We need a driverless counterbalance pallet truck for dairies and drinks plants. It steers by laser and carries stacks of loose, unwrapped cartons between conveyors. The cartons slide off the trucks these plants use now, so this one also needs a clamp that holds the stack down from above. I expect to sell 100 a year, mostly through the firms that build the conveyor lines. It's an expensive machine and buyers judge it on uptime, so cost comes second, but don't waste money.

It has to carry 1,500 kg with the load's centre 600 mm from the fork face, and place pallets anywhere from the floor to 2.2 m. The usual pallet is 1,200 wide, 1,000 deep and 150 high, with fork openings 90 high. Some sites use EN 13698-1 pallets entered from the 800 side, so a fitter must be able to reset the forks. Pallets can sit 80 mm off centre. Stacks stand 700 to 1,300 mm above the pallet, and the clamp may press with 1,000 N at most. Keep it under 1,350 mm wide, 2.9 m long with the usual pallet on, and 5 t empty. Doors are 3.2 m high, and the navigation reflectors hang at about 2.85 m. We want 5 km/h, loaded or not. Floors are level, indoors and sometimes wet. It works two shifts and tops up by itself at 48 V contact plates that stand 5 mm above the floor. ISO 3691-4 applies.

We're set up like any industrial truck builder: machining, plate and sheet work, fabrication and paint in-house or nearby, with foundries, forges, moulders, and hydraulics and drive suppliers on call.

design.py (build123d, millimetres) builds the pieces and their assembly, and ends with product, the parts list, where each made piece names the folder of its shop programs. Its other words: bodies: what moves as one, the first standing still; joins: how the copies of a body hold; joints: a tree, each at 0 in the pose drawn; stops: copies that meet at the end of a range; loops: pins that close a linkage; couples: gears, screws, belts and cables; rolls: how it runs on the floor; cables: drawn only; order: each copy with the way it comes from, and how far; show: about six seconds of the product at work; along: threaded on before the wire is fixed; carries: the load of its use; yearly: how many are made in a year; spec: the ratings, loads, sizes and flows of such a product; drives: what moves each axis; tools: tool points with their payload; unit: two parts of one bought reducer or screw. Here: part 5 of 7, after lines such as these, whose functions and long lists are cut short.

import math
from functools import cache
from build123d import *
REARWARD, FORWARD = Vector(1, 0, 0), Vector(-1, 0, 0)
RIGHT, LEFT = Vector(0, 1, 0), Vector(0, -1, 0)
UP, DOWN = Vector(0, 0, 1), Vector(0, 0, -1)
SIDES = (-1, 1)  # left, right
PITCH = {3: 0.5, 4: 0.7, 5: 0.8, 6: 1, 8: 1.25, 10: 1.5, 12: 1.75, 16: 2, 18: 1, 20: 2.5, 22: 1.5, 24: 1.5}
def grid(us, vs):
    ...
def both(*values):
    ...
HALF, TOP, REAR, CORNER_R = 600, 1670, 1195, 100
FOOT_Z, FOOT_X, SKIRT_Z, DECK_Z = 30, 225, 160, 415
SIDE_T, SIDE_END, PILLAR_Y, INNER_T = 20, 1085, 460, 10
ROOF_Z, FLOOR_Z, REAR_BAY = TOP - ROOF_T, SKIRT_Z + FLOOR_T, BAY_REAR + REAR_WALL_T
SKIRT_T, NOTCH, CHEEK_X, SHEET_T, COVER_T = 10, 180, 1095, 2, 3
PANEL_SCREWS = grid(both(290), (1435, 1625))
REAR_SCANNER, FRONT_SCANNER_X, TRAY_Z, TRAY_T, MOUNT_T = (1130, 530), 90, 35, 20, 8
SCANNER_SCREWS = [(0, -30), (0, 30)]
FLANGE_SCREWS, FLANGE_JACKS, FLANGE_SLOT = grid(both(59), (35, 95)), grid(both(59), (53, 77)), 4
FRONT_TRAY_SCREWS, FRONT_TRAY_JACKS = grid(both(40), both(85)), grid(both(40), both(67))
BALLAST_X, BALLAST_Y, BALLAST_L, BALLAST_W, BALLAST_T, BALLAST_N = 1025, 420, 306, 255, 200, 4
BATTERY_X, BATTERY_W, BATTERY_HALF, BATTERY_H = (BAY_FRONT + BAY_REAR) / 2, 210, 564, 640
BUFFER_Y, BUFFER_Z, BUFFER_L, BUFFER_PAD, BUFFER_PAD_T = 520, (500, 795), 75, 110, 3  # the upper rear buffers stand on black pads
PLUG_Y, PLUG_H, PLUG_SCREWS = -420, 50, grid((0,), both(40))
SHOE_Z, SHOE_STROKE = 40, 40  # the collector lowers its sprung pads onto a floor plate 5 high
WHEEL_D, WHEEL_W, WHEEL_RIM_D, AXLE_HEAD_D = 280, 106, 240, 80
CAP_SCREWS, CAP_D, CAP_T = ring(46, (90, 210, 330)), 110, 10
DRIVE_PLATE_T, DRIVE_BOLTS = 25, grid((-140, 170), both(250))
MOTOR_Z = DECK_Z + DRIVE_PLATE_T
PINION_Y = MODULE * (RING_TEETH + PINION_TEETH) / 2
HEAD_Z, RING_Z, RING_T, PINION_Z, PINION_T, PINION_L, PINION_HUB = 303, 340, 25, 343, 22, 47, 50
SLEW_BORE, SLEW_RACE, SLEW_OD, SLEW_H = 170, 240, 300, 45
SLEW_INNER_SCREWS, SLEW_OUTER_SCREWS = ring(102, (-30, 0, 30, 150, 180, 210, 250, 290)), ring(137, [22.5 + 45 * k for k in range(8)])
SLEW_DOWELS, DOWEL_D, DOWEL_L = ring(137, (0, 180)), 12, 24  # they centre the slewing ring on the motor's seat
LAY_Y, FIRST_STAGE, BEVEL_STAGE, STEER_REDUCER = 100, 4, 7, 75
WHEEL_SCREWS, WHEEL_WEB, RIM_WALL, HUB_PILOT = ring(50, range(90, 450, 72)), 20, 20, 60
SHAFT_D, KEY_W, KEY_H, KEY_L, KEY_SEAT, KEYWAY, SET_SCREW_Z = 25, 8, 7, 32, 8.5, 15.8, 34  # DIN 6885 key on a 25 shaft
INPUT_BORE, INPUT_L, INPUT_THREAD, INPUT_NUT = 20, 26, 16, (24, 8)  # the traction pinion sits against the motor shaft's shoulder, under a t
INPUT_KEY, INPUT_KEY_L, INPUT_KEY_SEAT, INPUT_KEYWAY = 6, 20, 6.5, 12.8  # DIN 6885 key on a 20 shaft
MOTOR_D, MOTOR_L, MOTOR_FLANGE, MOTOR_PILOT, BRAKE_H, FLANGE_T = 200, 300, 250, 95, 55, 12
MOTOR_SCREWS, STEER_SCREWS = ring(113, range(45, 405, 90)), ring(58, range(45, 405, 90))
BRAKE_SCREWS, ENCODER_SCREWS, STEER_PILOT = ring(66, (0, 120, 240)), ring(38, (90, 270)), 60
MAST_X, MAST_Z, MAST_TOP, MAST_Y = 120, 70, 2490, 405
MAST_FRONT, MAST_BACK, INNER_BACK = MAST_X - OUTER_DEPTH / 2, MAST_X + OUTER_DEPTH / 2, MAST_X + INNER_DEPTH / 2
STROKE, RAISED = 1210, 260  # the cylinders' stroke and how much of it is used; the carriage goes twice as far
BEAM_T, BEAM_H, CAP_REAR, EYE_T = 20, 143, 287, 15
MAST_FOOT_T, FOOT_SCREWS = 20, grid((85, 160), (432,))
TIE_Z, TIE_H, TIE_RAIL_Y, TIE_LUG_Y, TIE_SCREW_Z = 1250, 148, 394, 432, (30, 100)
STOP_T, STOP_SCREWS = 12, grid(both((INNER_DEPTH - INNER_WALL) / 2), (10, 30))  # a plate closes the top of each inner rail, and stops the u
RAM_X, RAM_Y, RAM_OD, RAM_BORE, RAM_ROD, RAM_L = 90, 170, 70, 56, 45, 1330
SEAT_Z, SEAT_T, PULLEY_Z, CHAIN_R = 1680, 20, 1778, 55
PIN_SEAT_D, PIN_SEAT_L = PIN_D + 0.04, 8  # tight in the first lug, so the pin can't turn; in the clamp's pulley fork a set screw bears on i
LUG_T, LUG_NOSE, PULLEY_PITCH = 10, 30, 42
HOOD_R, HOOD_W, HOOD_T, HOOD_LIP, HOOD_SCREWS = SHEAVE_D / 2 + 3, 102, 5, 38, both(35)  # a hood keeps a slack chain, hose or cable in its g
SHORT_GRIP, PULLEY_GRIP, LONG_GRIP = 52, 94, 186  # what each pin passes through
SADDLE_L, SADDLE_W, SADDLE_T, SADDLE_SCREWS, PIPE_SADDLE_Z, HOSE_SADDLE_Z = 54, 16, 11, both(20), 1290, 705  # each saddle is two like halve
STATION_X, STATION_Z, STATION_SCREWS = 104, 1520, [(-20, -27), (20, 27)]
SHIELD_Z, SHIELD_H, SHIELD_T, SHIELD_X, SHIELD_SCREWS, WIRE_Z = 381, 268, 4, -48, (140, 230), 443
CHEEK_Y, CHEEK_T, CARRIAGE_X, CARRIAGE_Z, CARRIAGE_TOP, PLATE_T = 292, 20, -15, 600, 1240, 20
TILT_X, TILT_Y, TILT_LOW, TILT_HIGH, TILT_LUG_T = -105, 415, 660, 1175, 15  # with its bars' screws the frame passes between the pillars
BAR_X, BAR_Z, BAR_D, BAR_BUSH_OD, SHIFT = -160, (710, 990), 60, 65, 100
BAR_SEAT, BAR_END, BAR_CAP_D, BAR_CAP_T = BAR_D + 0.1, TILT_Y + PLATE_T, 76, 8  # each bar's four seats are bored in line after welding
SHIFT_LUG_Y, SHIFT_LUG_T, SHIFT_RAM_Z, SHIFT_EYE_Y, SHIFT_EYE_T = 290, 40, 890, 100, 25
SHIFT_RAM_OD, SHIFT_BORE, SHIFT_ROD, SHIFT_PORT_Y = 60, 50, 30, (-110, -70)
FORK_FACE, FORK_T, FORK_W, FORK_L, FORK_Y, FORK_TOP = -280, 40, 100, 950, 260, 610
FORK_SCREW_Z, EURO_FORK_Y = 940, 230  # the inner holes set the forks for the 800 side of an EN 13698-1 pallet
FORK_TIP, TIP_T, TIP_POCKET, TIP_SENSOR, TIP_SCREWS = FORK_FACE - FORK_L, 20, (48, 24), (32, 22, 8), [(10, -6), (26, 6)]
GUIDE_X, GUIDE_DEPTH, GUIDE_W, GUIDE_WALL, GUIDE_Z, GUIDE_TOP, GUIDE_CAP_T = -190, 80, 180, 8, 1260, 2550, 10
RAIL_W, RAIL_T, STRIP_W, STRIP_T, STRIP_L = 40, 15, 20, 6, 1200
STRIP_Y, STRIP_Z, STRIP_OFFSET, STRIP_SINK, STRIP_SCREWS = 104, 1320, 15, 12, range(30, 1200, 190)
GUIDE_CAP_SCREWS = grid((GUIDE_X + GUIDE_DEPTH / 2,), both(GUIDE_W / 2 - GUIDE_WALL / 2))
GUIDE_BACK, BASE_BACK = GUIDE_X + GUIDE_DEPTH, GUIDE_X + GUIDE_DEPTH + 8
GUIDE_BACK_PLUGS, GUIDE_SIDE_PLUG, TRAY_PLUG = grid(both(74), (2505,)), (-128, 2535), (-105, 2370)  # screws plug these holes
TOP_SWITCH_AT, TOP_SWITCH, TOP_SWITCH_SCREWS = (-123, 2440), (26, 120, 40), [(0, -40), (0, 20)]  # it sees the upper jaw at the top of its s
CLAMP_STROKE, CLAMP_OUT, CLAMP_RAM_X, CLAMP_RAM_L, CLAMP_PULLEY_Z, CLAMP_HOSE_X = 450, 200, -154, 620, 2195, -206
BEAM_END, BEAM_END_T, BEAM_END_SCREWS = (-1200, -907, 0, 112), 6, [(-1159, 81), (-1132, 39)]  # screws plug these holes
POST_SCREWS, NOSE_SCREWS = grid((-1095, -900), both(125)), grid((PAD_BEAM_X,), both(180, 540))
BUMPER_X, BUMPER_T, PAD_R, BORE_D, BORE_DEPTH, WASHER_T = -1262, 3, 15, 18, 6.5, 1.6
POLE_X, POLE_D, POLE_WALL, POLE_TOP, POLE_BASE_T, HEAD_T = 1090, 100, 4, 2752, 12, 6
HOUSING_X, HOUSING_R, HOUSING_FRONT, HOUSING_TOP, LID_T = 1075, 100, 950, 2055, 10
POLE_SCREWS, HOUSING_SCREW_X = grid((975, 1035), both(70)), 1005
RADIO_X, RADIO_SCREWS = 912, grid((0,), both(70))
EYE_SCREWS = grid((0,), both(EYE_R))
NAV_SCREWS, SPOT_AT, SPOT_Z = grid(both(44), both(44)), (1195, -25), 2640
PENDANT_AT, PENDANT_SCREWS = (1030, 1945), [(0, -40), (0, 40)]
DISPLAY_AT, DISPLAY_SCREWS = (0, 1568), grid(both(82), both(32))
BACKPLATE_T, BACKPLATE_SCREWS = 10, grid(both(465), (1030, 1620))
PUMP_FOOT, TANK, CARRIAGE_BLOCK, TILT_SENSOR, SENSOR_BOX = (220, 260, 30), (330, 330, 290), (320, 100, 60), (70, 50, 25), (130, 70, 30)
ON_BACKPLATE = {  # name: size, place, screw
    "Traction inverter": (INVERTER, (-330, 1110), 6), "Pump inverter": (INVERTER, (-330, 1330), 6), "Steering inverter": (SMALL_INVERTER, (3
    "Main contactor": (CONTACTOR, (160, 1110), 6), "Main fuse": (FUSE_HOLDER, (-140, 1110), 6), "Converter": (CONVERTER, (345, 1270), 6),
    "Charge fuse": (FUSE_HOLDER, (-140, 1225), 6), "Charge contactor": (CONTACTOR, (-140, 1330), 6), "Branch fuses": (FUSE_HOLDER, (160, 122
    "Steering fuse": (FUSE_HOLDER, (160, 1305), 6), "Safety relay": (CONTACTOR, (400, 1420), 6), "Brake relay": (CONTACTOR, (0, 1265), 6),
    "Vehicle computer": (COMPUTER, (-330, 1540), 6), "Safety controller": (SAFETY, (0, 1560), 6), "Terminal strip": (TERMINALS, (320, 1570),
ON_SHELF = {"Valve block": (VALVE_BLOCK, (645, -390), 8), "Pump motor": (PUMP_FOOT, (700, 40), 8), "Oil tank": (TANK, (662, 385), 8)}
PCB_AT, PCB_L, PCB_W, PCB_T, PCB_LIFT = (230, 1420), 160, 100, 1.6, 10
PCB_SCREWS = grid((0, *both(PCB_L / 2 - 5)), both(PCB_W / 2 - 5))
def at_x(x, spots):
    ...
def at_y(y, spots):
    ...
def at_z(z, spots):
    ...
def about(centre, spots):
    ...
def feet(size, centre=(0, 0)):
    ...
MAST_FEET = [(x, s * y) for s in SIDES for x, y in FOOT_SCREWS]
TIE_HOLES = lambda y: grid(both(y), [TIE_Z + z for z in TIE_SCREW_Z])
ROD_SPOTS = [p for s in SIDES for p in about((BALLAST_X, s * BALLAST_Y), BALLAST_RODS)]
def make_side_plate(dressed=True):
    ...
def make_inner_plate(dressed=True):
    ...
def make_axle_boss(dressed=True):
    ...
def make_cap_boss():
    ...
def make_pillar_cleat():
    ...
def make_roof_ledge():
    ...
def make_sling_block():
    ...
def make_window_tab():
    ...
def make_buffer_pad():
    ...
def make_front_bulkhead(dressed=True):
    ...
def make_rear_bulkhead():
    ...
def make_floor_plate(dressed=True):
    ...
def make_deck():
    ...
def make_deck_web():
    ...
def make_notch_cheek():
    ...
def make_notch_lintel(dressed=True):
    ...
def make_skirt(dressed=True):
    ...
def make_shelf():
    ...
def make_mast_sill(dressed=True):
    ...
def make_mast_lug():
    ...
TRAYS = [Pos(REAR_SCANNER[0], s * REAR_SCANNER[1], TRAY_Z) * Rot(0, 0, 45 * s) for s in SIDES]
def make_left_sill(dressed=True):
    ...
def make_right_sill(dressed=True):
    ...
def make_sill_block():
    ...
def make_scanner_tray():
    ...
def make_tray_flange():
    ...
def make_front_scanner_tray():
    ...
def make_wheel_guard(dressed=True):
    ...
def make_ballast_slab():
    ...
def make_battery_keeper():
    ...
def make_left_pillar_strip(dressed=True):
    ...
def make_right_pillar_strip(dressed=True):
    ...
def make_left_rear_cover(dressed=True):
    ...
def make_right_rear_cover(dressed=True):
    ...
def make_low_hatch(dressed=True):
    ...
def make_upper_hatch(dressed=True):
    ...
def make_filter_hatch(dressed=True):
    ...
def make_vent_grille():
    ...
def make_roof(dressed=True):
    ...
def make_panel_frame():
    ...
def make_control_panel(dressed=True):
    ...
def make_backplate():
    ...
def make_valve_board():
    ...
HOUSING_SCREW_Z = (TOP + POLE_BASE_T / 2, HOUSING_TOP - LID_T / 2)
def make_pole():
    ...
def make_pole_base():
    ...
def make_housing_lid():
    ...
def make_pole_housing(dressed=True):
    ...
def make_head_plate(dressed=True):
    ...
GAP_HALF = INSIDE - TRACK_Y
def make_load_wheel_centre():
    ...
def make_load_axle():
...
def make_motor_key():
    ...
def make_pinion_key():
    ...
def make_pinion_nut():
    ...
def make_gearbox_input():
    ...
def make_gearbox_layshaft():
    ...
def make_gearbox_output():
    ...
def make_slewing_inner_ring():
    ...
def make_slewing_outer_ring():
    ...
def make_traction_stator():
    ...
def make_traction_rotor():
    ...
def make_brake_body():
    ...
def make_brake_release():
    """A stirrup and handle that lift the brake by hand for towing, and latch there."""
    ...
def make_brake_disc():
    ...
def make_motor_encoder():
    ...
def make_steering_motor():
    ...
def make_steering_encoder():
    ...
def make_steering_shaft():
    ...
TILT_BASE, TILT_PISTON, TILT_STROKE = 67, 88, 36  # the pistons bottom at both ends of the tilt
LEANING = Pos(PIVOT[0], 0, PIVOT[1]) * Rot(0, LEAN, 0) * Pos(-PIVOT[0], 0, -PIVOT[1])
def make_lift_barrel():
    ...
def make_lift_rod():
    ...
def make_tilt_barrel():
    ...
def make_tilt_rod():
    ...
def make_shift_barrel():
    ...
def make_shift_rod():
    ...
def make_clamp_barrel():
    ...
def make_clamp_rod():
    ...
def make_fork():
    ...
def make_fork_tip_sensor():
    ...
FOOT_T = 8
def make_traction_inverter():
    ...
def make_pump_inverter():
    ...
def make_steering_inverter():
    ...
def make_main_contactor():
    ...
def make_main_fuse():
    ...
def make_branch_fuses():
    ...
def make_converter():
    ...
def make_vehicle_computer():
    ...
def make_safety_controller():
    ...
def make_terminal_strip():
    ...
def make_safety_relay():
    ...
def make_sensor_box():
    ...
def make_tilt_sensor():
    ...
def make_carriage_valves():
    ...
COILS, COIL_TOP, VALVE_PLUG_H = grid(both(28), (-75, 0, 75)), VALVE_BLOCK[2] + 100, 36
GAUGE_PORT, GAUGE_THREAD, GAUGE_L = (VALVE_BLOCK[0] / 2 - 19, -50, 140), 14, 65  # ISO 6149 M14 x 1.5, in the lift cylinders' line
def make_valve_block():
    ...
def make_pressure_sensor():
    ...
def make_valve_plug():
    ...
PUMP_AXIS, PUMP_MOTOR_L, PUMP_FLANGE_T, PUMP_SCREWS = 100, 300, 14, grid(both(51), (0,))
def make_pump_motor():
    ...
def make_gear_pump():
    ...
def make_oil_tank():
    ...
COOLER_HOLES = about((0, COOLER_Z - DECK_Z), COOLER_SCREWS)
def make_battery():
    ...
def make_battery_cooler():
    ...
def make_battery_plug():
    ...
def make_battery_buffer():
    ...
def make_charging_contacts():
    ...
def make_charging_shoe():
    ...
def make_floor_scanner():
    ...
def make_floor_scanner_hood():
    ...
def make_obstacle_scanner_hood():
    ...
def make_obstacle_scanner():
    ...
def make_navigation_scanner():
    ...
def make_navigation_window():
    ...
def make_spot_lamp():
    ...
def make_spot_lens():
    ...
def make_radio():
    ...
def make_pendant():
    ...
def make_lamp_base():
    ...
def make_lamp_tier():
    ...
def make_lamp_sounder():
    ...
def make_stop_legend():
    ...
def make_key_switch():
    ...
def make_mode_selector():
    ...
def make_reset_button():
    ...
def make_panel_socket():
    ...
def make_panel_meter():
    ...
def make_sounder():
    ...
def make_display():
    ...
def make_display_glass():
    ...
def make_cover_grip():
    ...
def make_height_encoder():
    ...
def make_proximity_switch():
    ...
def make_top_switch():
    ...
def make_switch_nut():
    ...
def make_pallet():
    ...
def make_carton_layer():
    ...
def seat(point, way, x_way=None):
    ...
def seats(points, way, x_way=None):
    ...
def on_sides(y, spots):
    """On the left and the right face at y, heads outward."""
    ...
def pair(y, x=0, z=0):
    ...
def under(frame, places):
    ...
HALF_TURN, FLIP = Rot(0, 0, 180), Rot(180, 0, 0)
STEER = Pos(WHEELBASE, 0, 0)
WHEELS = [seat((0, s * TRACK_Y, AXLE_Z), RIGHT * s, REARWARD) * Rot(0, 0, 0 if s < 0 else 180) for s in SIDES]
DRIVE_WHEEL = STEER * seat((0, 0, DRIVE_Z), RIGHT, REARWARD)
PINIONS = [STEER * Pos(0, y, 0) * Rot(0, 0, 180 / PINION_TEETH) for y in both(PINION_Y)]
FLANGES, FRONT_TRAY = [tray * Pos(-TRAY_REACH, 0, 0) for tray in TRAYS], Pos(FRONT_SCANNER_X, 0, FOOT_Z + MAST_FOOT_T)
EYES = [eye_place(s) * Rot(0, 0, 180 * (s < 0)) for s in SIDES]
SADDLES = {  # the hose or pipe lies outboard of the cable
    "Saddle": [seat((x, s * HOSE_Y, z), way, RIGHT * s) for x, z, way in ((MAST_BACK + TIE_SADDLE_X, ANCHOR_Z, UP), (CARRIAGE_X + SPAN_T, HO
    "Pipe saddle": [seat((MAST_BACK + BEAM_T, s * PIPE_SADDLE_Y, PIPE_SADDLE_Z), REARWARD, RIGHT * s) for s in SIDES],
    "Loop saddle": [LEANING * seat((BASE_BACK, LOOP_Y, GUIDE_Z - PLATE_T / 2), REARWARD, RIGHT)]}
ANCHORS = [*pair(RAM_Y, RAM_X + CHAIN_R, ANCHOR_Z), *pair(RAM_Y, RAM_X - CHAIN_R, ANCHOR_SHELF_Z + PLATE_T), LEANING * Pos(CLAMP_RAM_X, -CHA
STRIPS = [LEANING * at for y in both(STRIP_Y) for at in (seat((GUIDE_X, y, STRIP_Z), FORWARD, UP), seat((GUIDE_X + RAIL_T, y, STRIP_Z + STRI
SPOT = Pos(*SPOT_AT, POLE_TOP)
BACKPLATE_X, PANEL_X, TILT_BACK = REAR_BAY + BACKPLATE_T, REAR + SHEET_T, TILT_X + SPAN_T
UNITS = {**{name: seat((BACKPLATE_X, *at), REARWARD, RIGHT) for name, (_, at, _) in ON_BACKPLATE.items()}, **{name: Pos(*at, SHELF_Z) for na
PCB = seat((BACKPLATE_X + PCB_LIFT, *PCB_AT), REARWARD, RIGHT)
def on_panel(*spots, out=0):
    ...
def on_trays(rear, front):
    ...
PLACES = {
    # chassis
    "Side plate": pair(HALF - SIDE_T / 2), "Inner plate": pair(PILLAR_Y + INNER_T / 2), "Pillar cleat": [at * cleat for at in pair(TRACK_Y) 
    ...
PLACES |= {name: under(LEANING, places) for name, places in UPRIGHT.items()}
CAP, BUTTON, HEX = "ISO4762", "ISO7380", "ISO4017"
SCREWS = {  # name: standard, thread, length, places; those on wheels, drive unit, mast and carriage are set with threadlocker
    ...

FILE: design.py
    "Panel screw": (BUTTON, 6, 12, on_panel(*PANEL_SCREWS)),
    "Display screw": (CAP, 4, 10, seats(at_x(REAR, about(DISPLAY_AT, DISPLAY_SCREWS)), FORWARD)),
    "Station screw": (CAP, 4, 10, on_sides(MAST_Y + EMERGENCY_STOP_STATION_WALL, about((STATION_X, STATION_Z), STATION_SCREWS))),
    "Scanner screw": (CAP, 5, 30, [at * Pos(*p) * FLIP for at in TRAYS for p in SCANNER_SCREWS]),
    "Front scanner screw": (CAP, 5, 16, [FRONT_TRAY * Pos(*p) * FLIP for p in SCANNER_SCREWS]),
    "Tray screw": (CAP, 8, 16, on_trays(FLANGE_SCREWS, FRONT_TRAY_SCREWS)),
    "Jack screw": ("ISO4026", 6, MOUNT_T, on_trays(FLANGE_JACKS, FRONT_TRAY_JACKS)),
    "Pole screw": (CAP, 8, 20, seats(at_z(ROOF_Z, POLE_SCREWS), DOWN)),
    "Housing screw": (BUTTON, 5, 12, on_sides(HOUSING_R + SHEET_T, grid((HOUSING_SCREW_X,), HOUSING_SCREW_Z))),
    "Radio screw": (BUTTON, 5, 20, seats(at_z(HOUSING_TOP, about((RADIO_X, 0), RADIO_SCREWS)), UP)),
    "Pendant screw": (CAP, 4, 10, seats(at_y(-HOUSING_R, about(PENDANT_AT, PENDANT_SCREWS)), RIGHT)),
    "Head screw": (CAP, 5, 16, [*seats(at_z(POLE_TOP, about((POLE_X, 0), NAV_SCREWS)), DOWN), *[at * seat(p, LEFT) for at in EYES for p in at_y(-HEAD_T, EYE_SCREWS)]]),
    "Spot screw": (CAP, 8, 20, [SPOT * Pos(0, 0, HEAD_T)]),
    "Backplate screw": (CAP, 8, 25, seats(at_x(BACKPLATE_X, BACKPLATE_SCREWS), REARWARD)),
    "Module screw": (CAP, 6, 16, [UNITS[name] * Pos(*p, FOOT_T) for name, (size, _, _) in ON_BACKPLATE.items() for p in feet(size)]),
    "Board screw": (CAP, 3, 6, [PCB * Pos(*p, PCB_T) for p in PCB_SCREWS]),
    "Shelf screw": (HEX, 8, 20, [UNITS[name] * Pos(*p, FOOT_T) for name, (size, _, _) in ON_SHELF.items() for p in feet(size)]),
    "Axle cap screw": (CAP, 8, 20, [at * Pos(*p, -GAP_HALF - INNER_T - CAP_T) * FLIP for at in WHEELS for p in CAP_SCREWS]),
    "Axle screw": (CAP, 16, 65, [at * Pos(0, 0, -GAP_HALF - INNER_T - CAP_T) * FLIP for at in WHEELS]),
    "Drive plate screw": (CAP, 16, 50, under(STEER, seats(at_z(MOTOR_Z, DRIVE_BOLTS), UP))),
    "Slewing outer screw": (CAP, 10, 40, under(STEER, seats(at_z(MOTOR_Z, SLEW_OUTER_SCREWS), UP))),
    "Slewing inner screw": (CAP, 10, 80, under(STEER, seats(at_z(SLEW_Z + SLEW_H - 11, SLEW_INNER_SCREWS), UP))),
    "Wheel screw": (CAP, 12, 35, under(DRIVE_WHEEL, seats(at_z(0, WHEEL_SCREWS), DOWN))),
    "Motor screw": (CAP, 10, 30, under(STEER, seats(at_z(MOTOR_Z + FLANGE_T, MOTOR_SCREWS), UP))),
    "Brake screw": (CAP, 6, 65, under(STEER, seats(at_z(MOTOR_Z + MOTOR_L + BRAKE_H, BRAKE_SCREWS), UP))),
    "Encoder screw": (CAP, 4, 12, under(STEER, seats(at_z(MOTOR_Z + MOTOR_L + BRAKE_H + 4, ENCODER_SCREWS), UP))),
    "Steering screw": (CAP, 8, 30, under(STEER, seats([p for y in both(PINION_Y) for p in at_z(MOTOR_Z + FLANGE_T, about((0, y), STEER_SCREWS))], UP))),
    "Set screw": ("ISO4026", 6, 8, [*[at * seat((KEY_SEAT + KEY_H + 8, 0, PINION_Z + SET_SCREW_Z), REARWARD) for at in PINIONS],
                                    LEANING * Pos(CLAMP_RAM_X - (SHORT_GRIP - LUG_T) / 2, 0, CLAMP_PULLEY_Z + PIN_SEAT_D / 2 + 8)]),
    "Mast foot screw": (HEX, 16, 40, seats(at_z(MAST_Z, MAST_FEET), UP)),
    "Tie screw": (CAP, 12, 40, seats(at_x(MAST_BACK + BEAM_T, TIE_HOLES(TIE_RAIL_Y)), REARWARD)),
    "Mast lug screw": (CAP, 12, 40, seats(at_x(MAST_BACK, TIE_HOLES(TIE_LUG_Y)), FORWARD)),
    "Barrel screw": (CAP, 12, 40, [at * FLIP for at in pair(RAM_Y, RAM_X, MAST_Z - MAST_FOOT_T)]),
    "Lift rod screw": (CAP, 12, 40, pair(RAM_Y, RAM_X, SEAT_Z + SEAT_T)),
    "Carriage stop screw": (CAP, 6, 25, [at * Pos(*p, STOP_T) for at in PLACES["Carriage stop"] for p in STOP_SCREWS]),
    "Hood screw": (CAP, 6, 16, [Pos(HOOD_SCREW_X, y + offset, PULLEY_Z + HOOD_R + HOOD_T) for y in both(HOOD_Y) for offset in HOOD_SCREWS]),
    "Shield screw": (CAP, 5, 12, [*seats(at_x(MAST_FRONT - 4, grid((20 - MAST_Y,), (WIRE_Z - 42, WIRE_Z + 42))), FORWARD), *seats(at_x(MAST_FRONT - SHIELD_T, grid((20 - MAST_Y,), [SHIELD_Z + z for z in SHIELD_SCREWS])), FORWARD)]),
    "Tilt frame screw": (CAP, 6, 25, [PLACES[name][0] * Pos(*p, FOOT_T) for name, size in (("Carriage valves", CARRIAGE_BLOCK), ("Tilt sensor", TILT_SENSOR)) for p in feet(size)]),
    "Bar screw": (CAP, 12, 25, [at * Pos(0, 0, BAR_CAP_T) for at in PLACES["Bar cap"]]),
    "Saddle screw": (CAP, 5, 30, [at * Pos(x, 0, 2 * SADDLE_T) for places in SADDLES.values() for at in places for x in SADDLE_SCREWS]),
    "Shift barrel screw": (CAP, 12, 40, [LEANING * seat((BAR_X, -TILT_Y - PLATE_T, SHIFT_RAM_Z), LEFT)]),
    "Shift rod screw": (CAP, 12, 40, [LEANING * seat((BAR_X, SHIFT_EYE_Y + SHIFT_EYE_T / 2, SHIFT_RAM_Z), RIGHT)]),
    "Fork screw": (CAP, 16, 45, under(LEANING, seats(at_x(FORK_FACE + 18, grid(both(FORK_Y), (FORK_SCREW_Z,))), FORWARD))),
    "Tip sensor screw": (CAP, 3, 12, [at * Pos(*p, -TIP_SENSOR[2]) * FLIP for at in PLACES["Fork tip sensor"] for p in TIP_SCREWS]),
    "Sensor box screw": (CAP, 6, 16, [PLACES["Sensor box"][0] * Pos(*p, FOOT_T) for p in feet(SENSOR_BOX)]),
    "Top switch screw": (CAP, 5, 50, [PLACES["Top switch"][0] * Pos(*p, TOP_SWITCH[2]) for p in TOP_SWITCH_SCREWS]),
    "Guide screw": (BUTTON, 6, 8, under(LEANING, [*seats(at_x(GUIDE_BACK, [*GUIDE_BACK_PLUGS, TRAY_PLUG]), REARWARD), *seats(at_y(-GUIDE_W / 2, [GUIDE_SIDE_PLUG]), LEFT)])),
    "Guide strip screw": ("ISO10642", 5, 16, [at * Pos(x, 0, STRIP_T - 0.4) for at in STRIPS for x in STRIP_SCREWS]),
    "Guide cap screw": (CAP, 4, 20, under(LEANING, seats(at_z(GUIDE_TOP + GUIDE_CAP_T, GUIDE_CAP_SCREWS), UP))),
    "Clamp barrel screw": (CAP, 12, 40, [LEANING * seat((CLAMP_RAM_X, 0, GUIDE_Z - PLATE_T), DOWN)]),
    "Pad screw": (BUTTON, 8, 20, [at * Pos(0, 0, WASHER_T) for at in PLACES["Pad washer"][:len(POST_SCREWS)]]),
    "Nose screw": (BUTTON, 8, 30, [at * Pos(0, 0, WASHER_T) for at in PLACES["Pad washer"][len(POST_SCREWS):]]),

    "Beam end screw": (BUTTON, 6, 8, under(LEANING, on_sides(HALF, about((0, PAD_BEAM_Z), BEAM_END_SCREWS)))),
}
NUTS = {  # name: thread, places
    "Ballast nut": (20, [*seats(at_z(SKIRT_Z, ROD_SPOTS), DOWN), *seats(at_z(FLOOR_Z + BALLAST_N * BALLAST_T, ROD_SPOTS), UP)]),
    "Anchor nut": (16, [at * Pos(0, 0, z) * FLIP for z in (-PLATE_T, NUT[16][1]) for at in ANCHORS]),
}
PLACES |= {name: row[-1] for name, row in (SCREWS | NUTS).items()}


def copies(name, piece):
    return [at * piece for at in PLACES[name]]


def screws(name):
    return copies(name, make_screw(*SCREWS[name][:3]))


def nuts(name):
    return copies(name, make_nut(NUTS[name][0]))


if __name__ == "__main__":
    assembly = Compound(children=[
        *copies("Side plate", make_side_plate()),  # Side plate
        *copies("Inner plate", make_inner_plate()),  # Inner plate
        *copies("Axle boss", make_axle_boss()),  # Axle boss
        *copies("Cap boss", make_cap_boss()),  # Cap boss
        *copies("Pillar cleat", make_pillar_cleat()),  # Pillar cleat
        *copies("Front bulkhead", make_front_bulkhead()),  # Front bulkhead
        *copies("Rear bulkhead", make_rear_bulkhead()),  # Rear bulkhead
        *copies("Floor plate", make_floor_plate()),  # Floor plate
        *copies("Deck", make_deck()),  # Deck
        *copies("Deck web", make_deck_web()),  # Deck web
        *copies("Notch cheek", make_notch_cheek()),  # Notch cheek
        *copies("Notch lintel", make_notch_lintel()),  # Notch lintel
        *copies("Skirt", make_skirt()),  # Skirt
        *copies("Shelf", make_shelf()),  # Shelf
        *copies("Roof ledge", make_roof_ledge()),  # Roof ledge
        *copies("Sling block", make_sling_block()),  # Sling block
        *copies("Sling plug", make_sling_plug()),  # Sling plug
        *copies("Window tab", make_window_tab()),  # Window tab
        *copies("Mast sill", make_mast_sill()),  # Mast sill
        *copies("Mast lug", make_mast_lug()),  # Mast lug
        *copies("Left sill", make_left_sill()),  # Left sill
        *copies("Right sill", make_right_sill()),  # Right sill
        *copies("Sill block", make_sill_block()),  # Sill block
        *copies("Scanner tray", make_scanner_tray()),  # Scanner tray
        *copies("Tray flange", make_tray_flange()),  # Tray flange
        *copies("Front scanner tray", make_front_scanner_tray()),  # Front scanner tray
        *copies("Wheel guard", make_wheel_guard()),  # Wheel guard
        *copies("Ballast slab", make_ballast_slab()),  # Ballast slab
        *copies("Battery", make_battery()),  # Battery
        *copies("Battery cooler", make_battery_cooler()),  # Battery cooler
        *copies("Battery plug", make_battery_plug()),  # Battery plug
        *copies("Battery keeper", make_battery_keeper()),  # Battery keeper
        *copies("Battery buffer", make_battery_buffer()),  # Battery buffer
        *copies("Buffer pad", make_buffer_pad()),  # Buffer pad
        *copies("Charging contacts", make_charging_contacts()),  # Charging contacts
        *copies("Charging shoe", make_charging_shoe()),  # Charging shoe
        *copies("Lead grommet", make_lead_grommet()),  # Lead grommet
        *copies("Way liner", make_way_liner()),  # Way liner
        *copies("Left pillar strip", make_left_pillar_strip()),  # Left pillar strip
        *copies("Right pillar strip", make_right_pillar_strip()),  # Right pillar strip
        *copies("Left rear cover", make_left_rear_cover()),  # Left rear cover
        *copies("Right rear cover", make_right_rear_cover()),  # Right rear cover
        *copies("Cover grip", make_cover_grip()),  # Cover grip
        *copies("Cover pin", make_cover_pin()),  # Cover pin
        *copies("Low hatch", make_low_hatch()),  # Low hatch
        *copies("Upper hatch", make_upper_hatch()),  # Upper hatch
        *copies("Filter hatch", make_filter_hatch()),  # Filter hatch
        *copies("Vent grille", make_vent_grille()),  # Vent grille
        *copies("Roof", make_roof()),  # Roof
        *copies("Panel frame", make_panel_frame()),  # Panel frame
        *copies("Control panel", make_control_panel()),  # Control panel
        *copies("Stop legend", make_stop_legend()),  # Stop legend
        *copies("Stop button body", make_emergency_stop_body()),  # Stop button body
        *copies("Stop button head", make_emergency_stop_head()),  # Stop button head
        *copies("Stop button contacts", make_emergency_stop_contacts()),  # Stop button contacts
        *copies("Stop button nut", make_emergency_stop_nut()),  # Stop button nut
        *copies("Key switch", make_key_switch()),  # Key switch
        *copies("Reset button", make_reset_button()),  # Reset button
        *copies("Mode selector", make_mode_selector()),  # Mode selector
        *copies("Panel socket", make_panel_socket()),  # Panel socket
        *copies("Panel meter", make_panel_meter()),  # Panel meter
        *copies("Sounder", make_sounder()),  # Sounder
        *copies("Display", make_display()),  # Display
        *copies("Display glass", make_display_glass()),  # Display glass
        *copies("Panel nut", make_panel_nut()),  # Panel nut
        *copies("Lamp nut", make_panel_nut()),  # Lamp nut
        *copies("Lamp base", make_lamp_base()),  # Lamp base
        *copies("Green lamp", make_lamp_tier()),  # Green lamp
        *copies("Amber lamp", make_lamp_tier()),  # Amber lamp
        *copies("Red lamp", make_lamp_tier()),  # Red lamp
        *copies("Lamp sounder", make_lamp_sounder()),  # Lamp sounder
        *copies("Stop station base", make_emergency_stop_station_base()),  # Stop station base
        *copies("Stop station lid", make_emergency_stop_station_lid()),  # Stop station lid
        *copies("Stop station collar", make_emergency_stop_station_collar()),  # Stop station collar
        *copies("Stop station head", make_emergency_stop_station_head()),  # Stop station head
        *copies("Station bush", make_station_bush()),  # Station bush
        *copies("Floor scanner", make_floor_scanner()),  # Floor scanner
        *copies("Floor scanner hood", make_floor_scanner_hood()),  # Floor scanner hood
        *copies("Pole base", make_pole_base()),  # Pole base
        *copies("Pole", make_pole()),  # Pole
        *copies("Housing lid", make_housing_lid()),  # Housing lid
        *copies("Head plate", make_head_plate()),  # Head plate
        *copies("Pole housing", make_pole_housing()),  # Pole housing
        *copies("Radio", make_radio()),  # Radio
        *copies("Pendant", make_pendant()),  # Pendant
        *copies("Navigation scanner", make_navigation_scanner()),  # Navigation scanner
        *copies("Navigation window", make_navigation_window()),  # Navigation window
        *copies("Obstacle scanner", make_obstacle_scanner()),  # Obstacle scanner
        *copies("Obstacle scanner hood", make_obstacle_scanner_hood()),  # Obstacle scanner hood
        *copies("Cable bush", make_cable_bush()),  # Cable bush
        *copies("Spot lamp", make_spot_lamp()),  # Spot lamp
        *copies("Spot lens", make_spot_lens()),  # Spot lens
        *copies("Backplate", make_backplate()),  # Backplate
        *copies("Traction inverter", make_traction_inverter()),  # Traction inverter
        *copies("Pump inverter", make_pump_inverter()),  # Pump inverter
        *copies("Steering inverter", make_steering_inverter()),  # Steering inverter
        *copies("Main contactor", make_main_contactor()),  # Main contactor
        *copies("Main fuse", make_main_fuse()),  # Main fuse
        *copies("Converter", make_converter()),  # Converter
        *copies("Charge contactor", make_main_contactor()),  # Charge contactor
        *copies("Branch fuses", make_branch_fuses()),  # Branch fuses
        *copies("Charge fuse", make_main_fuse()),  # Charge fuse
        *copies("Steering fuse", make_main_fuse()),  # Steering fuse
        *copies("Safety relay", make_safety_relay()),  # Safety relay
        *copies("Brake relay", make_safety_relay()),  # Brake relay
        *copies("Vehicle computer", make_vehicle_computer()),  # Vehicle computer
        *copies("Safety controller", make_safety_controller()),  # Safety controller
        *copies("Terminal strip", make_terminal_strip()),  # Terminal strip
        *copies("Valve block", make_valve_block()),  # Valve block
        *copies("Pump motor", make_pump_motor()),  # Pump motor
        *copies("Oil tank", make_oil_tank()),  # Oil tank
        *copies("Valve board", make_valve_board()),  # Valve board
        *copies("Standoff", make_standoff()),  # Standoff
        *copies("Valve plug", make_valve_plug()),  # Valve plug
        *copies("Pressure sensor", make_pressure_sensor()),  # Pressure sensor
        *copies("Gear pump", make_gear_pump()),  # Gear pump
        *copies("Load wheel centre", make_load_wheel_centre()),  # Load wheel centre
        *copies("Load tyre", make_load_tyre()),  # Load tyre
        *copies("Load axle", make_load_axle()),  # Load axle
        *copies("Axle cap", make_axle_cap()),  # Axle cap
        *copies("Bearing spacer", make_bearing_spacer()),  # Bearing spacer
        *copies("Bearing shim", make_bearing_shim()),  # Bearing shim
        *copies("Taper cup", make_taper_roller_bearing_outer_ring()),  # Taper cup
        *copies("Taper cone", make_taper_roller_bearing_inner_ring()),  # Taper cone
        *copies("Wheel seal", make_wheel_seal()),  # Wheel seal
        *copies("Drive plate", make_drive_plate()),  # Drive plate
        *copies("Ring gear", make_ring_gear()),  # Ring gear
        *copies("Slewing inner ring", make_slewing_inner_ring()),  # Slewing inner ring
        *copies("Slewing outer ring", make_slewing_outer_ring()),  # Slewing outer ring
        *copies("Pinion guard", make_pinion_guard()),  # Pinion guard
        *copies("Gear guard", make_gear_guard()),  # Gear guard
        *copies("Dowel", make_dowel()),  # Dowel
        *copies("Motor key", make_motor_key()),  # Motor key
        *copies("Pinion key", make_pinion_key()),  # Pinion key
        *copies("Pinion nut", make_pinion_nut()),  # Pinion nut
        *copies("Gearbox housing", make_gearbox_housing()),  # Gearbox housing
        *copies("Gearbox input", make_gearbox_input()),  # Gearbox input
        *copies("Gearbox layshaft", make_gearbox_layshaft()),  # Gearbox layshaft
        *copies("Gearbox output", make_gearbox_output()),  # Gearbox output
        *copies("Drive wheel rim", make_drive_wheel_rim()),  # Drive wheel rim
        *copies("Drive tyre", make_drive_tyre()),  # Drive tyre
        *copies("Traction stator", make_traction_stator()),  # Traction stator
        *copies("Traction rotor", make_traction_rotor()),  # Traction rotor
        *copies("Brake body", make_brake_body()),  # Brake body
        *copies("Brake release", make_brake_release()),  # Brake release
        *copies("Brake disc", make_brake_disc()),  # Brake disc
        *copies("Motor encoder", make_motor_encoder()),  # Motor encoder
        *copies("Steering motor", make_steering_motor()),  # Steering motor
        *copies("Steering encoder", make_steering_encoder()),  # Steering encoder
        *copies("Steering motor shaft", make_steering_shaft()),  # Steering motor shaft
        *copies("Steering encoder shaft", make_steering_shaft()),  # Steering encoder shaft
        *copies("Key", make_parallel_key_key()),  # Key
        *copies("Steering pinion", make_steering_pinion()),  # Steering pinion
        *copies("Left outer rail", make_left_outer_rail()),  # Left outer rail
        *copies("Right outer rail", make_right_outer_rail()),  # Right outer rail
        *copies("Mast foot", make_mast_foot()),  # Mast foot
        *copies("Outer beam", make_outer_beam()),  # Outer beam
        *copies("Mast cap", make_mast_cap()),  # Mast cap
        *copies("Lifting eye", make_lifting_eye()),  # Lifting eye
        *copies("Mast tie", make_mast_tie()),  # Mast tie
        *copies("Anchor bracket", make_anchor_bracket()),  # Anchor bracket
        *copies("Inner rail", make_inner_rail()),  # Inner rail
        *copies("Inner foot beam", make_inner_foot_beam()),  # Inner foot beam
        *copies("Inner beam", make_inner_beam()),  # Inner beam
        *copies("Inner top beam", make_inner_top_beam()),  # Inner top beam
        *copies("Carriage stop", make_carriage_stop()),  # Carriage stop
        *copies("Ram seat", make_ram_seat()),  # Ram seat
        *copies("Pulley lug", make_pulley_lug()),  # Pulley lug
        *copies("Mast roller", make_mast_roller()),  # Mast roller
        *copies("Carriage roller", make_mast_roller()),  # Carriage roller
        *copies("Lift barrel", make_lift_barrel()),  # Lift barrel
        *copies("Lift rod", make_lift_rod()),  # Lift rod
        *copies("Pulley", make_pulley()),  # Pulley
        *copies("Pulley bush", make_pulley_bush()),  # Pulley bush
        *copies("Hose sheave", make_hose_sheave()),  # Hose sheave
        *copies("Pulley hood", make_pulley_hood()),  # Pulley hood
        *copies("Pulley pin", make_pulley_pin()),  # Pulley pin
        *copies("Short pin", make_short_pin()),  # Short pin
        *copies("Long pin", make_long_pin()),  # Long pin
        *copies("Circlip", make_circlip()),  # Circlip
        *copies("Chain anchor", make_chain_anchor()),  # Chain anchor
        *copies("Saddle", make_saddle()),  # Saddle
        *copies("Pipe saddle", make_pipe_saddle()),  # Pipe saddle
        *copies("Loop saddle", make_loop_saddle()),  # Loop saddle
        *copies("Encoder shield", make_encoder_shield()),  # Encoder shield
        *copies("Height encoder", make_height_encoder()),  # Height encoder
        *copies("Carriage cheek", make_carriage_cheek()),  # Carriage cheek
        *copies("Carriage plate", make_carriage_plate()),  # Carriage plate
        *copies("Anchor shelf", make_anchor_shelf()),  # Anchor shelf
        *copies("Wire arm", make_wire_arm()),  # Wire arm
        *copies("Ram rear lug", make_ram_rear_lug()),  # Ram rear lug
        *copies("Tilt boss", make_tilt_boss()),  # Tilt boss
        *copies("Tilt bush", make_tilt_bush()),  # Tilt bush
        *copies("Tilt barrel", make_tilt_barrel()),  # Tilt barrel
        *copies("Tilt rod", make_tilt_rod()),  # Tilt rod
        *copies("Guide strip", make_guide_strip()),  # Guide strip
        *copies("Tilt plate", make_tilt_plate()),  # Tilt plate
        *copies("Tilt cheek", make_tilt_cheek()),  # Tilt cheek
        *copies("Ram front lug", make_ram_front_lug()),  # Ram front lug
        *copies("Tilt lug", make_tilt_lug()),  # Tilt lug
        *copies("Bar support", make_bar_support()),  # Bar support
        *copies("Carriage valves", make_carriage_valves()),  # Carriage valves
        *copies("Tilt sensor", make_tilt_sensor()),  # Tilt sensor
        *copies("Shift bar", make_shift_bar()),  # Shift bar
        *copies("Shift bush", make_shift_bush()),  # Shift bush
        *copies("Shift lug", make_shift_lug()),  # Shift lug
        *copies("Bar cap", make_bar_cap()),  # Bar cap
        *copies("Shift barrel", make_shift_barrel()),  # Shift barrel
        *copies("Shift rod", make_shift_rod()),  # Shift rod
        *copies("Shift eye", make_shift_eye()),  # Shift eye
        *copies("Fork plate", make_fork_plate()),  # Fork plate
        *copies("Fork", make_fork()),  # Fork
        *copies("Fork tip sensor", make_fork_tip_sensor()),  # Fork tip sensor
        *copies("Sensor box", make_sensor_box()),  # Sensor box
        *copies("Hook lip", make_hook_lip()),  # Hook lip
        *copies("Load sensor", make_proximity_switch()),  # Load sensor
        *copies("Proximity switch", make_proximity_switch()),  # Proximity switch
        *copies("Switch nut", make_switch_nut()),  # Switch nut
        *copies("Guide base", make_guide_base()),  # Guide base
        *copies("Guide rib", make_guide_rib()),  # Guide rib
        *copies("Guide column", make_guide_column()),  # Guide column
        *copies("Guide rail", make_guide_rail()),  # Guide rail
        *copies("Guide cap", make_guide_cap()),  # Guide cap
        *copies("Chain tray", make_chain_tray()),  # Chain tray
        *copies("Top switch", make_top_switch()),  # Top switch
        *copies("Clamp barrel", make_clamp_barrel()),  # Clamp barrel
        *copies("Clamp rod", make_clamp_rod()),  # Clamp rod
        *copies("Lower jaw", make_lower_jaw()),  # Lower jaw
        *copies("Upper jaw", make_upper_jaw()),  # Upper jaw
        *copies("Roller lug", make_roller_lug()),  # Roller lug
        *copies("Clamp roller stud", make_clamp_roller_stud()),  # Clamp roller stud
        *copies("Clamp roller", make_clamp_roller()),  # Clamp roller
        *copies("Roller nut", make_roller_nut()),  # Roller nut
        *copies("Slide cheek", make_slide_cheek()),  # Slide cheek
        *copies("Link stop", make_link_stop()),  # Link stop
        *copies("Clamp link", make_clamp_link()),  # Clamp link
        *copies("Post cheek", make_post_cheek()),  # Post cheek
        *copies("Post face", make_post_face()),  # Post face
        *copies("Post foot", make_post_foot()),  # Post foot
        *copies("Link plug", make_link_plug()),  # Link plug
        *copies("Pad board", make_pad_board()),  # Pad board
        *copies("Pad foam", make_pad_foam()),  # Pad foam
        *copies("Pad nose", make_pad_nose()),  # Pad nose
        *copies("Pad beam", make_pad_beam()),  # Pad beam
        *copies("Nut bar", make_nut_bar()),  # Nut bar
        *copies("Beam end", make_beam_end()),  # Beam end
        *copies("Pad washer", make_pad_washer()),  # Pad washer
        *copies("Pallet", make_pallet()),  # Pallet
        *copies("Carton layer", make_carton_layer()),  # Carton layer
        *screws("Guard screw"),  # Guard screw
        *screws("Ballast rod"),  # Ballast rod
        *screws("Keeper screw"),  # Keeper screw
        *screws("Cooler screw"),  # Cooler screw
        *screws("Plug screw"),  # Plug screw
        *screws("Valve plug screw"),  # Valve plug screw
        *screws("Pump screw"),  # Pump screw
        *screws("Contact screw"),  # Contact screw
        *screws("Strip screw"),  # Strip screw
        *screws("Cover screw"),  # Cover screw
        *screws("Hatch screw"),  # Hatch screw
        *screws("Skirt screw"),  # Skirt screw
        *screws("Blanking screw"),  # Blanking screw
        *screws("Vent screw"),  # Vent screw
        *screws("Roof screw"),  # Roof screw
        *screws("Panel screw"),  # Panel screw
        *screws("Display screw"),  # Display screw
        *screws("Station screw"),  # Station screw
        *screws("Scanner screw"),  # Scanner screw
        *screws("Front scanner screw"),  # Front scanner screw
        *screws("Tray screw"),  # Tray screw
        *screws("Jack screw"),  # Jack screw
        *screws("Pole screw"),  # Pole screw
        *screws("Housing screw"),  # Housing screw
        *screws("Radio screw"),  # Radio screw
        *screws("Pendant screw"),  # Pendant screw
        *screws("Head screw"),  # Head screw
        *screws("Spot screw"),  # Spot screw
        *screws("Backplate screw"),  # Backplate screw
        *screws("Module screw"),  # Module screw
        *screws("Board screw"),  # Board screw
        *screws("Shelf screw"),  # Shelf screw
        *screws("Axle cap screw"),  # Axle cap screw
        *screws("Axle screw"),  # Axle screw
        *screws("Drive plate screw"),  # Drive plate screw
        *screws("Slewing outer screw"),  # Slewing outer screw
        *screws("Slewing inner screw"),  # Slewing inner screw
        *screws("Wheel screw"),  # Wheel screw
        *screws("Motor screw"),  # Motor screw
        *screws("Brake screw"),  # Brake screw
        *screws("Encoder screw"),  # Encoder screw
        *screws("Steering screw"),  # Steering screw
        *screws("Set screw"),  # Set screw
        *screws("Mast foot screw"),  # Mast foot screw
        *screws("Tie screw"),  # Tie screw
        *screws("Mast lug screw"),  # Mast lug screw
        *screws("Barrel screw"),  # Barrel screw
        *screws("Lift rod screw"),  # Lift rod screw
        *screws("Carriage stop screw"),  # Carriage stop screw
        *screws("Hood screw"),  # Hood screw
        *screws("Shield screw"),  # Shield screw
        *screws("Tilt frame screw"),  # Tilt frame screw
        *screws("Bar screw"),  # Bar screw
        *screws("Saddle screw"),  # Saddle screw
        *screws("Shift barrel screw"),  # Shift barrel screw
        *screws("Shift rod screw"),  # Shift rod screw
        *screws("Fork screw"),  # Fork screw
        *screws("Tip sensor screw"),  # Tip sensor screw
        *screws("Sensor box screw"),  # Sensor box screw
        *screws("Top switch screw"),  # Top switch screw
        *screws("Guide screw"),  # Guide screw
        *screws("Guide strip screw"),  # Guide strip screw
        *screws("Guide cap screw"),  # Guide cap screw
        *screws("Clamp barrel screw"),  # Clamp barrel screw
        *screws("Pad screw"),  # Pad screw
        *screws("Nose screw"),  # Nose screw
        *screws("Beam end screw"),  # Beam end screw
        *nuts("Ballast nut"),  # Ballast nut
        *nuts("Anchor nut"),  # Anchor nut
    ])


def every(*names):
    return [f"{name}-{k + 1}" for name in names for k in range(len(PLACES[name]))]


def some(name, *numbers):
    return [f"{name}-{k}" for k in numbers]


def span(name, first, last):
    return some(name, *range(first, last + 1))


def threads(d, depth, way, starts, male=False, pitch=None):
    return [{"male": male, "d": d, "pitch": pitch or PITCH[d], "from": list(p), "to": list(Vector(p) + way * depth)} for p in starts]


def made(material, finish, *names):
    return {name: {"folder": name.lower().replace(" ", "_"), "material": material, "finish": finish} for name in names}


def bought(title, material, finish, grams, *tapped):
    return {"bought": title, "material": material, "finish": finish, "grams": grams} | ({"threads": [t for group in tapped for t in group]} if tapped else {})


S355, S235, DC01, C45 = "structural steel S355", "mild steel S235", "steel DC01", "steel C45"
WHITE, BLACK, GREY, ORIGIN = "white paint", "black paint", "#b4b6b4 paint", [(0, 0, 0)]
PANEL_THREAD = threads(22, 14, DOWN, ORIGIN, True)
GEARBOX = f"vertical helical-bevel gearbox for a steered wheel, {FIRST_STAGE * BEVEL_STAGE}:1, 1000 N m, 2600 kg"
TRACTION_MOTOR = "AC traction motor 48 V 4.5 kW, 3000 rpm, 14.3 N m"
STEERING_MOTOR = f"AC steering gear motor 48 V 0.4 kW, {STEER_REDUCER}:1, 2250 rpm, with a sensor bearing"
STEERING_ENCODER = "two-channel multiturn absolute encoder, 4096 turns without a battery, on a flanged bearing block, 24 V, CANopen Safety"
SLEWING_RING = f"sealed four-point slewing ring bearing {SLEW_BORE} x {SLEW_OD} x 50"
BRAKE = "spring-applied brake 32 N m, 24 V 40 W, bore 25, 148 x 54.9, with a latching hand release"
TAPER = "taper roller bearing 30210, 50 x 90 x 21.75"
LIFT_RAM = f"single-acting hydraulic lift cylinder {RAM_BORE}/{RAM_ROD} x {STROKE}, hose-burst valve, 180 bar"
TILT_RAM = f"double-acting hydraulic cylinder 50/30 x {TILT_STROKE}, cross tubes for 25 mm pins, 180 bar"
SHIFT_RAM = f"double-acting hydraulic cylinder {SHIFT_BORE}/{SHIFT_ROD} x {2 * SHIFT}, tapped ends, stroke sensor, 180 bar"
CLAMP_RAM = f"single-acting hydraulic cylinder 32/20 x {CLAMP_STROKE} with a pulley fork, a stroke sensor and a hose-burst valve of 4 L/min in its port, 180 bar"
POWER_UNIT = "hydraulic power unit: AC motor 48 V 9 kW with gear pump 11 cm3, 30 L/min, 160 bar"
VALVES = "hydraulic valve block 24 V: relief, lift, carriage supply, load-holding seat and proportional lowering valves, G1/2"
BATTERY = "thin-plate pure-lead traction battery 48 V 250 Ah in a steel tray, with coolers and DIN 320 plug"
COLLECTOR = f"floor charging collector 48 V 200 A, two sprung copper pads on a self-locking 24 V screw actuator of {SHOE_STROKE} stroke, with end switches"
FLOOR_SCANNER = "safety laser scanner 24 V 4 W, 270 degrees, two OSSD channels"
OBSTACLE_SCANNER = "2D laser scanner 24 V 8 W for raised obstacles"
NAVIGATION = "navigation laser scanner 24 V 10 W, 360 degrees"
STACK_LIGHT = "stack light 24 V 5 W, 52 mm, green, amber and red with sounder"
STOP_BUTTON = "emergency stop button 22 mm, 40 mm head, twist release, 2 NC"
STOP_STATION = "emergency stop station 68 x 68, 40 mm head, 2 NC"
SPOT_LAMP = "twin blue LED warning spot 24 V 6 W"
DISPLAY = "text display 24 V 2 W, two lines, CAN"
FOLLOWER = "sealed cam follower KR32, 32 x 14, stud M12x1.5"
ROLLER = bought("combined mast track roller 89.8 x 22.5 with an adjustable side roller, on a weld-on bolt of 45", "steel", "bright steel", 1350)
SAFETY_RELAY = bought("safety relay unit 24 V 16 A, two force-guided contacts in series, with feedback", "PC", "yellow plastic", 450)
PANEL_NUT = bought("panel nut M22x1.5", "PA6", "grey plastic", 4, threads(22, 6, UP, ORIGIN))

PIECES = {
    **made(S355, WHITE, "Side plate", "Inner plate", "Axle boss", "Cap boss", "Pillar cleat", "Front bulkhead", "Rear bulkhead", "Floor plate", "Deck", "Deck web", "Shelf", "Mast sill", "Mast lug", "Sling block"),
    **made(S235, WHITE, "Notch cheek", "Notch lintel", "Pinion guard", "Skirt", "Left sill", "Right sill", "Sill block", "Scanner tray", "Tray flange", "Front scanner tray", "Wheel guard",
           "Roof", "Roof ledge", "Window tab", "Panel frame", "Pole base", "Pole", "Housing lid", "Head plate"),
    **made(S235, "dark grey paint", "Ballast slab"), **made(S235, "#2c2e31 paint", "Drive plate", "Gear guard"), **made(S235, "zinc steel", "Battery keeper", "Bar cap"),
    **made(DC01, BLACK, "Left pillar strip", "Right pillar strip", "Left rear cover", "Right rear cover", "Control panel", "Pole housing", "Buffer pad"),
    **made(DC01, WHITE, "Low hatch", "Upper hatch", "Filter hatch"), **made(S235, GREY, "Encoder shield"), **made(DC01, "#5b5148 paint", "Vent grille"),
    **made("aluminium 5052-H32", "aluminium", "Backplate"), **made("FR4", "green", "Valve board"),
    **made(C45, "blackened steel", "Load wheel centre", "Drive wheel rim", "Axle cap", "Bearing spacer", "Pulley", "Ring gear", "Steering pinion"),
    **made("alloy steel 42CrMo4", "bright steel", "Load axle", "Pulley pin", "Short pin", "Long pin"), **made("hardened shaft steel", "chrome", "Shift bar"),
    **made(S355, BLACK, "Left outer rail", "Right outer rail", "Mast foot", "Outer beam", "Mast cap", "Lifting eye", "Mast tie", "Anchor bracket", "Inner rail", "Inner foot beam", "Inner beam", "Inner top beam", "Ram seat", "Pulley lug",
           "Carriage stop", "Pulley hood", "Carriage cheek", "Tilt boss", "Carriage plate", "Anchor shelf", "Wire arm", "Ram rear lug", "Tilt plate", "Tilt cheek", "Ram front lug", "Tilt lug", "Bar support", "Shift lug", "Shift eye", "Fork plate", "Hook lip", "Guide base", "Guide rib"),
    **made(S355, WHITE, "Guide column", "Guide rail", "Guide cap", "Chain tray", "Lower jaw", "Upper jaw", "Roller lug", "Slide cheek", "Link stop", "Clamp link", "Post cheek", "Post face", "Post foot"),
    **made("acetal (POM)", "#3fb58a plastic", "Guide strip"), **made("plywood", WHITE, "Pad board"), **made("foam", "#b08a48 foam", "Pad foam"), **made("aluminium 5052-H32", "#e8b81e paint", "Pad nose"),
    **made("aluminium 6063-T6", WHITE, "Pad beam", "Nut bar"), **made("aluminium 5052-H32", WHITE, "Beam end"), **made("acetal (POM)", "black plastic", "Hose sheave"),
    **made("aluminium 6061-T6", "aluminium", *SADDLES),
    **{name: {"bought": f"{standard} M{d}x{length}"} for name, (standard, d, length, _) in SCREWS.items()},
    **{name: {"bought": f"ISO4032 M{d}"} for name, (d, _) in NUTS.items()},
    "Roller nut": {"bought": "ISO4035 M12x1.5"}, "Pinion nut": {"bought": f"ISO4035 M{INPUT_THREAD}x1.5"}, "Pad washer": {"bought": "ISO7089 M8"}, "Dowel": {"bought": f"ISO2338 {DOWEL_D}x{DOWEL_L}"},
    "Way liner": bought("push-in rubber cable liner 128 x 78", "rubber EPDM", "black rubber", 35), "Lead grommet": bought("push-in rubber cable grommet 50 x 42", "rubber EPDM", "black rubber", 17),
    "Motor key": bought(f"parallel key DIN6885 A 8 x 7 x {MOTOR_KEY_L}, steel C45", C45, "bright steel", 7.2), "Pinion key": bought(f"parallel key DIN6885 A 6 x 6 x {INPUT_KEY_L}, steel C45", C45, "bright steel", 5.3),
    "Battery": bought(BATTERY, "lead", "#2b2c2e paint", 400000, *[threads(5, 12, LEFT * s, at_y(s * BATTERY_HALF, COOLER_HOLES)) for s in SIDES], threads(6, 14, DOWN, at_z(BATTERY_H, about((0, PLUG_Y), PLUG_SCREWS)))),
    "Battery cooler": bought(BATTERY, "aluminium", GREY, 900), "Battery plug": bought(BATTERY, "PA6", "#1f8a68 plastic", 600),
    "Battery buffer": bought(f"rubber buffer 50 x {BUFFER_L}, stud M10", "rubber", "#6b3420 rubber", 190, threads(10, 14, DOWN, ORIGIN, True)),
    "Charging contacts": bought(COLLECTOR, "PA6", "dark grey plastic", 3500), "Charging shoe": bought(COLLECTOR, "PA6", "dark grey plastic", 1800),
    "Cable bush": bought("push-in rubber cable bush 12 x 6.5", "rubber EPDM", "black rubber", 1), "Station bush": bought("push-in rubber cable bush M20 x 6.5", "rubber EPDM", "black rubber", 3),
    "Link plug": bought("flush tube plug for box section 160 x 80 x 3", "LDPE", "white plastic", 45), "Sling plug": bought("push-in rubber blanking plug 22, flat head 28", "rubber EPDM", "light grey rubber", 2.4),
    "Cover grip": bought("snap-in recessed pull 120 x 46", "ABS", "#3c3c3e plastic", 25), "Cover pin": bought("mushroom-head weld stud 8 x 16", "steel", BLACK, 7),
    "Stop legend": bought("yellow legend disc 72 mm for a 22 mm hole", "PC", "yellow plastic", 5), "Stop button body": bought(STOP_BUTTON, "pa6", "black plastic", 14, threads(22, 12.5, UP, [(0, 0, -13)], True)),
    "Stop button head": bought(STOP_BUTTON, "pa6", "red plastic", 14), "Stop button nut": bought(STOP_BUTTON, "pa6", "grey plastic", 4, threads(22, 6, UP, [(0, 0, -8)])), "Stop button contacts": bought(STOP_BUTTON, "pa6", "grey plastic", 28),
    "Key switch": bought("key switch 22 mm, two positions, 2 NO, 60 V 10 A", "zinc", "chrome", 80, PANEL_THREAD), "Reset button": bought("lit push button 22 mm, 1 NO, 24 V", "PA6", "green plastic", 45, PANEL_THREAD),
    "Mode selector": bought("selector switch 22 mm, automatic and manual, 24 V", "PA6", "grey plastic", 50, PANEL_THREAD), "Panel socket": bought("keyed panel socket 22 mm, 8 poles", "zinc", "nickel", 60, PANEL_THREAD),
    "Panel meter": bought("round hour and charge meter 56 mm, 24 V", "ABS", "chrome", 70, PANEL_THREAD), "Sounder": bought("panel sounder 80 mm, 24 V 1 W", "ABS", "light grey plastic", 90, PANEL_THREAD),
    "Display": bought(DISPLAY, "ABS", "light grey plastic", 260, threads(4, 11, UP, at_z(0, DISPLAY_SCREWS))), "Display glass": bought(DISPLAY, "glass", "#c3cf7a plastic", 25),
    "Panel nut": PANEL_NUT, "Lamp nut": PANEL_NUT, "Lamp base": bought(STACK_LIGHT, "PC", "light grey plastic", 110, threads(22, 20, DOWN, ORIGIN, True)),
    "Green lamp": bought(STACK_LIGHT, "PC", "#35c06a plastic", 50), "Amber lamp": bought(STACK_LIGHT, "PC", "#f08a1c plastic", 50), "Red lamp": bought(STACK_LIGHT, "PC", "#d22a22 plastic", 50),
    "Lamp sounder": bought(STACK_LIGHT, "PC", "light grey plastic", 90),
    "Stop station base": bought(STOP_STATION, "abs", "yellow plastic", 71), "Stop station lid": bought(STOP_STATION, "abs", "yellow plastic", 40),
    "Stop station collar": bought(STOP_STATION, "pa6", "black plastic", 14), "Stop station head": bought(STOP_STATION, "pa6", "red plastic", 14),
    "Floor scanner": bought(FLOOR_SCANNER, "aluminium", "yellow paint", 650, threads(5, 14, UP, at_z(0, SCANNER_SCREWS))), "Floor scanner hood": bought(FLOOR_SCANNER, "PC", "black plastic", 150),
    "Radio": bought("industrial WLAN client 24 V 6 W", "aluminium", "#8fa6bd paint", 1100, threads(5, 14, DOWN, at_z(0, RADIO_SCREWS))),
    "Pendant": bought("manual control pendant 24 V with holder", "ABS", "grey plastic", 300, threads(4, 12, LEFT, at_y(0, PENDANT_SCREWS))),
    "Navigation scanner": bought(NAVIGATION, "aluminium", "#2f8fd0 paint", 650, threads(5, 14, UP, at_z(0, NAV_SCREWS))), "Navigation window": bought(NAVIGATION, "acrylic", "#8e1622 plastic", 150),

    "Obstacle scanner": bought(OBSTACLE_SCANNER, "aluminium", "#2aa5dc paint", 950, threads(5, 14, RIGHT, at_y(0, EYE_SCREWS))), "Obstacle scanner hood": bought(OBSTACLE_SCANNER, "PC", "black plastic", 150),
    "Spot lamp": bought(SPOT_LAMP, "aluminium", "#1c4fb8 paint", 700, threads(8, 18, DOWN, ORIGIN)), "Spot lens": bought(SPOT_LAMP, "PC", "#dff0ff plastic", 15),
    "Traction inverter": bought("AC traction inverter 48 V 250 A with key input and precharge, brake output and safe torque off", "aluminium", "dark grey plastic", 2800),
    "Pump inverter": bought("AC pump inverter 48 V 350 A with key input and precharge, and safe torque off", "aluminium", "dark grey plastic", 2900),
    "Steering inverter": bought("AC steering inverter 48 V 50 A with key input and precharge, and safe torque off", "aluminium", "dark grey plastic", 1300),
    "Main contactor": bought("main contactor 48 V 400 A, coil 24 V 12 W", "PBT", "black plastic", 900), "Main fuse": bought("fuse 250 A 80 V in its holder", "PBT", "#c9572a plastic", 200),
    "Charge contactor": bought("charging contactor 48 V 250 A, coil 24 V 12 W", "PBT", "black plastic", 900), "Branch fuses": bought("fuse holder 80 V, one input, fuses of 15 A and 10 A", "PBT", "#c9572a plastic", 150),
    "Charge fuse": bought("fuse 160 A 80 V in its holder", "PBT", "#c9572a plastic", 200), "Steering fuse": bought("fuse 40 A 80 V in its holder", "PBT", "#c9572a plastic", 200),
    "Safety relay": SAFETY_RELAY, "Brake relay": SAFETY_RELAY,
    "Converter": bought("DC converter 48 V to 24 V 20 A, fused, with a remote on-off input", "aluminium", "aluminium", 1100), "Vehicle computer": bought("vehicle computer 24 V 20 W, CAN and Ethernet", "aluminium", "grey paint", 1600),
    "Safety controller": bought("safety controller 24 V 6 W, two channels, with speed monitor, analogue inputs and CANopen Safety", "PC", "yellow plastic", 650), "Terminal strip": bought("fused distribution block 24 V 20 A, 16 ways", "PA6", "light grey plastic", 400),
    "Standoff": bought(f"hexagon standoff M3 x {PCB_LIFT}, male and female", "brass", "nickel", 2, threads(3, 6, DOWN, ORIGIN, True), threads(3, 7, DOWN, [(0, 0, PCB_LIFT)])),
    "Valve block": bought(VALVES, "aluminium", "#30343c paint", 15000, threads(3, 8, DOWN, at_z(COIL_TOP, COILS)), threads(GAUGE_THREAD, 15, FORWARD, [GAUGE_PORT], pitch=1.5)), "Valve plug": bought(VALVES, "PA6", "#5fae52 plastic", 30),
    "Pressure sensor": bought("two-channel pressure transducer 250 bar, 24 V, M14x1.5", "stainless steel", "bright steel", 180, threads(GAUGE_THREAD, 11, DOWN, ORIGIN, True, 1.5)),
    "Pump motor": bought(POWER_UNIT, "steel", "#1f3f7a paint", 42000, threads(10, 20, RIGHT, at_y(-PUMP_MOTOR_L / 2, about((0, PUMP_AXIS), PUMP_SCREWS)))), "Gear pump": bought(POWER_UNIT, "aluminium", "aluminium", 3500),
    "Oil tank": bought("oil tank 25 L with return filter and breather, filled", "HDPE", "#d8d6c8 plastic", 25000),
    "Carriage valves": bought("hydraulic valve block 24 V for tilt, side shift and clamp, with load-holding and pressure-reducing valves and a CAN node, its coils supplied apart, G3/8", "aluminium", "aluminium", 7000),
    "Tilt sensor": bought("inclinometer 24 V, CANopen", "aluminium", "black plastic", 120), "Sensor box": bought("sensor junction box 24 V, seven M12 inputs and a trunk socket", "PBT", "black plastic", 300),
    "Load tyre": bought(f"cast-on polyurethane tread {WHEEL_D} x {WHEEL_W}, 93 Shore A, 2800 kg at 6 km/h", "polyurethane", "#8d5a48 plastic", 2170),
